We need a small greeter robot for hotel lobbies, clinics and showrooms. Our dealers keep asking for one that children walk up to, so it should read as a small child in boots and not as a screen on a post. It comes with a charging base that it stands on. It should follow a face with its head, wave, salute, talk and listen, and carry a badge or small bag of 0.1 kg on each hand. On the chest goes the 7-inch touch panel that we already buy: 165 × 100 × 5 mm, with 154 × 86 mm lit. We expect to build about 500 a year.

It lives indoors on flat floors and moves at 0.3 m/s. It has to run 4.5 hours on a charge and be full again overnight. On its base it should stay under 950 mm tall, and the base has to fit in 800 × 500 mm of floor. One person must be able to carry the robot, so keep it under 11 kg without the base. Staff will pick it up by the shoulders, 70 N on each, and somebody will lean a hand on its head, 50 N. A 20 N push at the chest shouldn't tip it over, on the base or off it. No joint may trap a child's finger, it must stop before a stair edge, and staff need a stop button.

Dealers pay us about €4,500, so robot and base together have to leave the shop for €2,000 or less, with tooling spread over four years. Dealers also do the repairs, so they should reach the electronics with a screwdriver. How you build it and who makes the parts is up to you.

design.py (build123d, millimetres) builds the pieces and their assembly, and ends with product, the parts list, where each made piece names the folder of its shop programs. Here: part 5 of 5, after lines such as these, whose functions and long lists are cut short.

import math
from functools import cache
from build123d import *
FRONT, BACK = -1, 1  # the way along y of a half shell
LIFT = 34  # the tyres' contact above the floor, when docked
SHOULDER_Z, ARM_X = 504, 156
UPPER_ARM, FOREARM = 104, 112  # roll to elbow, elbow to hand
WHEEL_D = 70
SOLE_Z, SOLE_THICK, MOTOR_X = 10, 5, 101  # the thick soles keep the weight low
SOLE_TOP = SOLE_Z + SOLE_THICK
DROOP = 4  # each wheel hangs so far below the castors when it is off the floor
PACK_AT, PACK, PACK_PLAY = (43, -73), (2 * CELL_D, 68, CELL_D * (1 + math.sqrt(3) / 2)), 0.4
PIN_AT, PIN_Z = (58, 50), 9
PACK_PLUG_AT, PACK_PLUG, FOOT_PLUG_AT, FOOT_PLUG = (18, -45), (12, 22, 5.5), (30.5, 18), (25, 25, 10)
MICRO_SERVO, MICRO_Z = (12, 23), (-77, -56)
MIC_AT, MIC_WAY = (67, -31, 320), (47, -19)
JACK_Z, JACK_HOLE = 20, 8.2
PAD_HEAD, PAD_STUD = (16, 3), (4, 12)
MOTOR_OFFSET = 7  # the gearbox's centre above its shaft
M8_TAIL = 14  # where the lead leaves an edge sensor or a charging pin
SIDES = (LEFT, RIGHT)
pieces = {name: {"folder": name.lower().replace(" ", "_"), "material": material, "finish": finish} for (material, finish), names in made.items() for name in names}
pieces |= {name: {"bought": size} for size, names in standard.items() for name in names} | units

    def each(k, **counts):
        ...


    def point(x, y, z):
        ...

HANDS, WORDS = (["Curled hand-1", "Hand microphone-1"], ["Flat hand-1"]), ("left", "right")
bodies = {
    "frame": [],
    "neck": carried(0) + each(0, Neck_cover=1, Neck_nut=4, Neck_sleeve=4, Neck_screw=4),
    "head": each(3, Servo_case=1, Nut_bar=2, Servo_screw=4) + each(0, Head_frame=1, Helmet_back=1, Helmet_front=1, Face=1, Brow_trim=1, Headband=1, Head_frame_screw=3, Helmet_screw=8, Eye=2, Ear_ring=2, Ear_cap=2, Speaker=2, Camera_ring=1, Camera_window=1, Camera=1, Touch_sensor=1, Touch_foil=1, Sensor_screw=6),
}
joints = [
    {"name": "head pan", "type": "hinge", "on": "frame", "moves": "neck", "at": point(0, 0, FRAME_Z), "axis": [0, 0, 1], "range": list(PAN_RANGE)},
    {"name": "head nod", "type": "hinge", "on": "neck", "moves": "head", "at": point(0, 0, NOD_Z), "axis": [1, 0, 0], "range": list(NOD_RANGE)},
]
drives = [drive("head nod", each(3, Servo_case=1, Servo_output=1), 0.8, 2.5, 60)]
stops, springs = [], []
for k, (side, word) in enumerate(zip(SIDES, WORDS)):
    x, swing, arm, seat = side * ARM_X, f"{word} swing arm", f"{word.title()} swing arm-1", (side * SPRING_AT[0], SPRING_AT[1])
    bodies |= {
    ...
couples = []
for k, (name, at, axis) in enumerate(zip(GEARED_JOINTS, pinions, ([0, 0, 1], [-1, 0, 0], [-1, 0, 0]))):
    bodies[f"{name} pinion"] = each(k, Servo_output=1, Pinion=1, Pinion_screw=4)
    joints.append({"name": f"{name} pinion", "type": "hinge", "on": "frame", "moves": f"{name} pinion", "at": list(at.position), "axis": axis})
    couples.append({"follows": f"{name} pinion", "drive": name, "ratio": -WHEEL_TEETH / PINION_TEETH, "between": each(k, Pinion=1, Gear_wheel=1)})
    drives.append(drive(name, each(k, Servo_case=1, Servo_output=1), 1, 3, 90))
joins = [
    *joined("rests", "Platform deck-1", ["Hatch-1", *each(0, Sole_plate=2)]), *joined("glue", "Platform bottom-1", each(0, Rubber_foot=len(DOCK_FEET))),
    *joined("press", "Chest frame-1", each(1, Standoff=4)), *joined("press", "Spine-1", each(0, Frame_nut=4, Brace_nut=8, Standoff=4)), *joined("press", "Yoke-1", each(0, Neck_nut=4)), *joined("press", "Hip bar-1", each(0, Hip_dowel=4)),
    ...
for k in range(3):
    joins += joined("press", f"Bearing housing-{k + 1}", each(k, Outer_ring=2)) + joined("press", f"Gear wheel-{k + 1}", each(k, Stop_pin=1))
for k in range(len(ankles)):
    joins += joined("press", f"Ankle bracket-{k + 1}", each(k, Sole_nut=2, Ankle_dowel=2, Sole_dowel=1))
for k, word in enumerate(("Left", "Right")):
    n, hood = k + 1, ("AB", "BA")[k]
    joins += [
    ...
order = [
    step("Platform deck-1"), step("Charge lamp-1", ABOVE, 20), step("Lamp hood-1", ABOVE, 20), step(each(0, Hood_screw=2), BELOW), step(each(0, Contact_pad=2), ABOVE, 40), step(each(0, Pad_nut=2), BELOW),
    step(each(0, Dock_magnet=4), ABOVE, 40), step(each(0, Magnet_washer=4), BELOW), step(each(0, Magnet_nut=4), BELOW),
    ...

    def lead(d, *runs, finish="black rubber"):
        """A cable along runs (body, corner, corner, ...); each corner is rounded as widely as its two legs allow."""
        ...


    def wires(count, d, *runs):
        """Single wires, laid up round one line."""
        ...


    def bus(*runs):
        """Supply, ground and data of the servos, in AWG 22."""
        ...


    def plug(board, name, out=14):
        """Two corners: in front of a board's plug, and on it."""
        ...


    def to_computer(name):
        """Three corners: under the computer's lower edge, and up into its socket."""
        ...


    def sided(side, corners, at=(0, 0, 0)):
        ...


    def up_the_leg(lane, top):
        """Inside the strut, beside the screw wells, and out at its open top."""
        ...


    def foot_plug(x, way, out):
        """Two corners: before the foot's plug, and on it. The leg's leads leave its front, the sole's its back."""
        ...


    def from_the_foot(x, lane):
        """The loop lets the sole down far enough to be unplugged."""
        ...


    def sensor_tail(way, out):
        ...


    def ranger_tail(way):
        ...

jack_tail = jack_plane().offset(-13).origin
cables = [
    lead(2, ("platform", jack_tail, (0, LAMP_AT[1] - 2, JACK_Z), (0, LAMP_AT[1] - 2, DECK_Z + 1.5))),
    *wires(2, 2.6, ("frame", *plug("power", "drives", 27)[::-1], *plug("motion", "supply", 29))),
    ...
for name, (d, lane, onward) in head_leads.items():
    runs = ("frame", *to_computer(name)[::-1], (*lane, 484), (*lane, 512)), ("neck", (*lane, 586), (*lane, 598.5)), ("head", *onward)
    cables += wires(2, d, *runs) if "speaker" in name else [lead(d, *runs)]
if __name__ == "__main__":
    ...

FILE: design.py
    for k, (side, word) in enumerate(zip(SIDES, WORDS)):
        shoulder, elbow, colour = (ARM_X, 0, SHOULDER_Z), (ARM_X, 0, SHOULDER_Z - UPPER_ARM), ("red rubber", "black rubber")[k]
        pack_ends = [(PACK_PLUG_AT[0], PACK_PLUG_AT[1] + way * PACK_PLUG[1] / 2, SOLE_TOP + 3) for way in (FRONT, BACK)]
        cables += [
            lead(1.8, ("platform", jack_tail, (0, 100, JACK_Z), (side * PIN_AT[0], 72, 14), (side * PIN_AT[0], PIN_AT[1], 14), (side * PIN_AT[0], PIN_AT[1], LIFT + PIN_Z - PAD_HEAD[1] - PAD_STUD[1])), finish=colour),
            # On the sole, up to its two plugs
            *wires(3, 2.6, ("frame", *sided(side, [(PACK_AT[0] - PACK[0] / 2, -100, 25), (17, -89, 25), (PACK_PLUG_AT[0], -68, 23), pack_ends[0]]))),
            lead(1.8, ("frame", *sided(side, [(*PIN_AT, SOLE_Z + M8_TAIL), (*PIN_AT, 34), (34, 50, 30), *foot_plug(34, BACK, 10)])), finish=colour),
            lead(3.5, (f"{word} swing arm", (side * 45, 13, WHEEL_D / 2 - DROOP + MOTOR_OFFSET)), ("frame", *sided(side, [(39, 28, 44), (39, 52, 44), *foot_plug(39, BACK, 20)]))),
            *(lead(2, ("frame", *sided(side, [*tail, (60, y, 55), (33, y, 55), (x - 2, -44, 38), (x - 3, -20, 36), (x + 3, 46, 36), *foot_plug(x + 2, BACK, 15)])))
              for tail, x, y in ((sensor_tail(FRONT, 26), 22, -58), ([*ranger_tail(FRONT), (106, -80, 46)], 20, -61))),
            *(lead(2, ("frame", *sided(side, [*tail, (x + 8, 68, z), (x + 1, 56, z - 12), *foot_plug(x, BACK, 12)])))
              for tail, x, z in (([*sensor_tail(BACK, 8), (66, 62, 38)], 30, 38), (ranger_tail(BACK), 27, 34))),
            # From the plugs to the boards
            *wires(3, 2.6, ("frame", *sided(side, [pack_ends[1], (PACK_PLUG_AT[0], -22, 18), (24, -6, 30), (25, 36, 30), (37, 30, 48), (37, 2.5, 50), *up_the_leg(2.5, 380)]), *plug("power", f"{word} pack", 16))),
            lead(3.5, ("frame", *sided(side, [*from_the_foot(33, -3), (12, -3, 389), (12, -14, 420)]), *plug("motion", f"{word} wheel", 22))),
            lead(3, ("frame", *sided(side, [*from_the_foot(29.5, -7), (17, -7, 389), (17, -16, 420)]), *plug("motion", f"{word} sensors", 20))),
            lead(1.8, ("frame", *sided(side, from_the_foot(36.5, -10)), *(p + Vector(side * 1.5, 0, 0) for p in plug("power", "charge", 28))), finish=colour),
            *wires(2, 1, ("frame", *sided(side, [(MIC_AT[0], MIC_AT[1] - 0.3, MIC_AT[2]), (MIC_AT[0], -22, MIC_AT[2]), (*MIC_WAY, 332), (*MIC_WAY, 384), (21, -20, 394), (21, -20, 408)]), *to_computer(f"{word} microphone"))),
            *bus(("frame", *plug("motion", f"{word} arm", 26)[::-1], *sided(side, [(24, 0, SHOULDER_Z), (46, 0, SHOULDER_Z)])), (f"{word} shoulder", (side * 122, 0, SHOULDER_Z)),
                 (f"{word} upper arm", *sided(side, [(-16, 0, 0), (-16, -1.5, -42), (-16, 15.5, -42), (-16, 13.5, -21), (-7, 13.5, -21)], shoulder))),  # the loop pays out as the arm rolls
            *bus((f"{word} upper arm", *sided(side, [(7, 13.5, -21), (14.5, 13.5, -21), (14.5, 13.5, 21 - UPPER_ARM), (7, 13.5, 21 - UPPER_ARM)], shoulder))),
            *bus((f"{word} upper arm", *sided(side, [(-7, 13.5, 21), (-14, 13.5, 21), (-13.5, 3, -5), (-19, 0, -22)], elbow)), (f"{word} forearm", *sided(side, [(9, 0, -28), (9, 0, -48), (4, 5, MICRO_Z[1])], elbow))),  # into the forearm by its trailing hole
        ]

    salute = {"right shoulder pitch": 150, "right shoulder roll": 48, "right elbow": 97}
    product = {
        "name": "Humanoid reception robot on its charging platform",
        "yearly": 500,
        "pieces": pieces, "bodies": bodies, "joins": joins, "joints": joints, "stops": stops, "springs": springs, "couples": couples, "drives": drives, "cables": cables, "order": order,
        "tools": [{"on": HANDS[k][0], "at": point(side * ARM_X, 0, SHOULDER_Z - UPPER_ARM - FOREARM - 35), "payload_kg": 0.1} for k, side in enumerate(SIDES)],
        "show": [
            {"move": {"head pan": 45, "head nod": -8}, "seconds": 0.7},
            {"move": {"head pan": 0, "head nod": 0, **salute}, "seconds": 1.8},
            {"move": {"left shoulder pitch": 75, "left shoulder roll": 20, "left elbow": 55, "left wrist": 60, "head pan": 15, "head nod": 12}, "seconds": 1},
            {"move": {"right shoulder pitch": 55, "right shoulder roll": 70, "right elbow": 10, "right wrist": -80, "head pan": -60, "head nod": 0}, "seconds": 1.3},
            {"move": {name: 0 for name in ("head pan", *salute, "right wrist", "left shoulder pitch", "left shoulder roll", "left elbow", "left wrist")} | {"left wheel": 360, "right wheel": 360}, "seconds": 1.2},
        ],
        "spec": {
            "grams": 11000,  # an estimate: about 9 kg of robot and 2 kg of platform
            "size": [694, 442, 820], "volts": 11.1, "watts": 15, "run_hours": 4.5,
            # A hand laid on the head, and the robot lifted by its shoulders
            "loads": [{"on": "Helmet front-1", "newtons": 50, "way": [0, 0, -1]}, *({"on": armour, "newtons": 70, "way": [0, 0, 1]} for armour in each(0, Armour_A=2))],
        },
    }
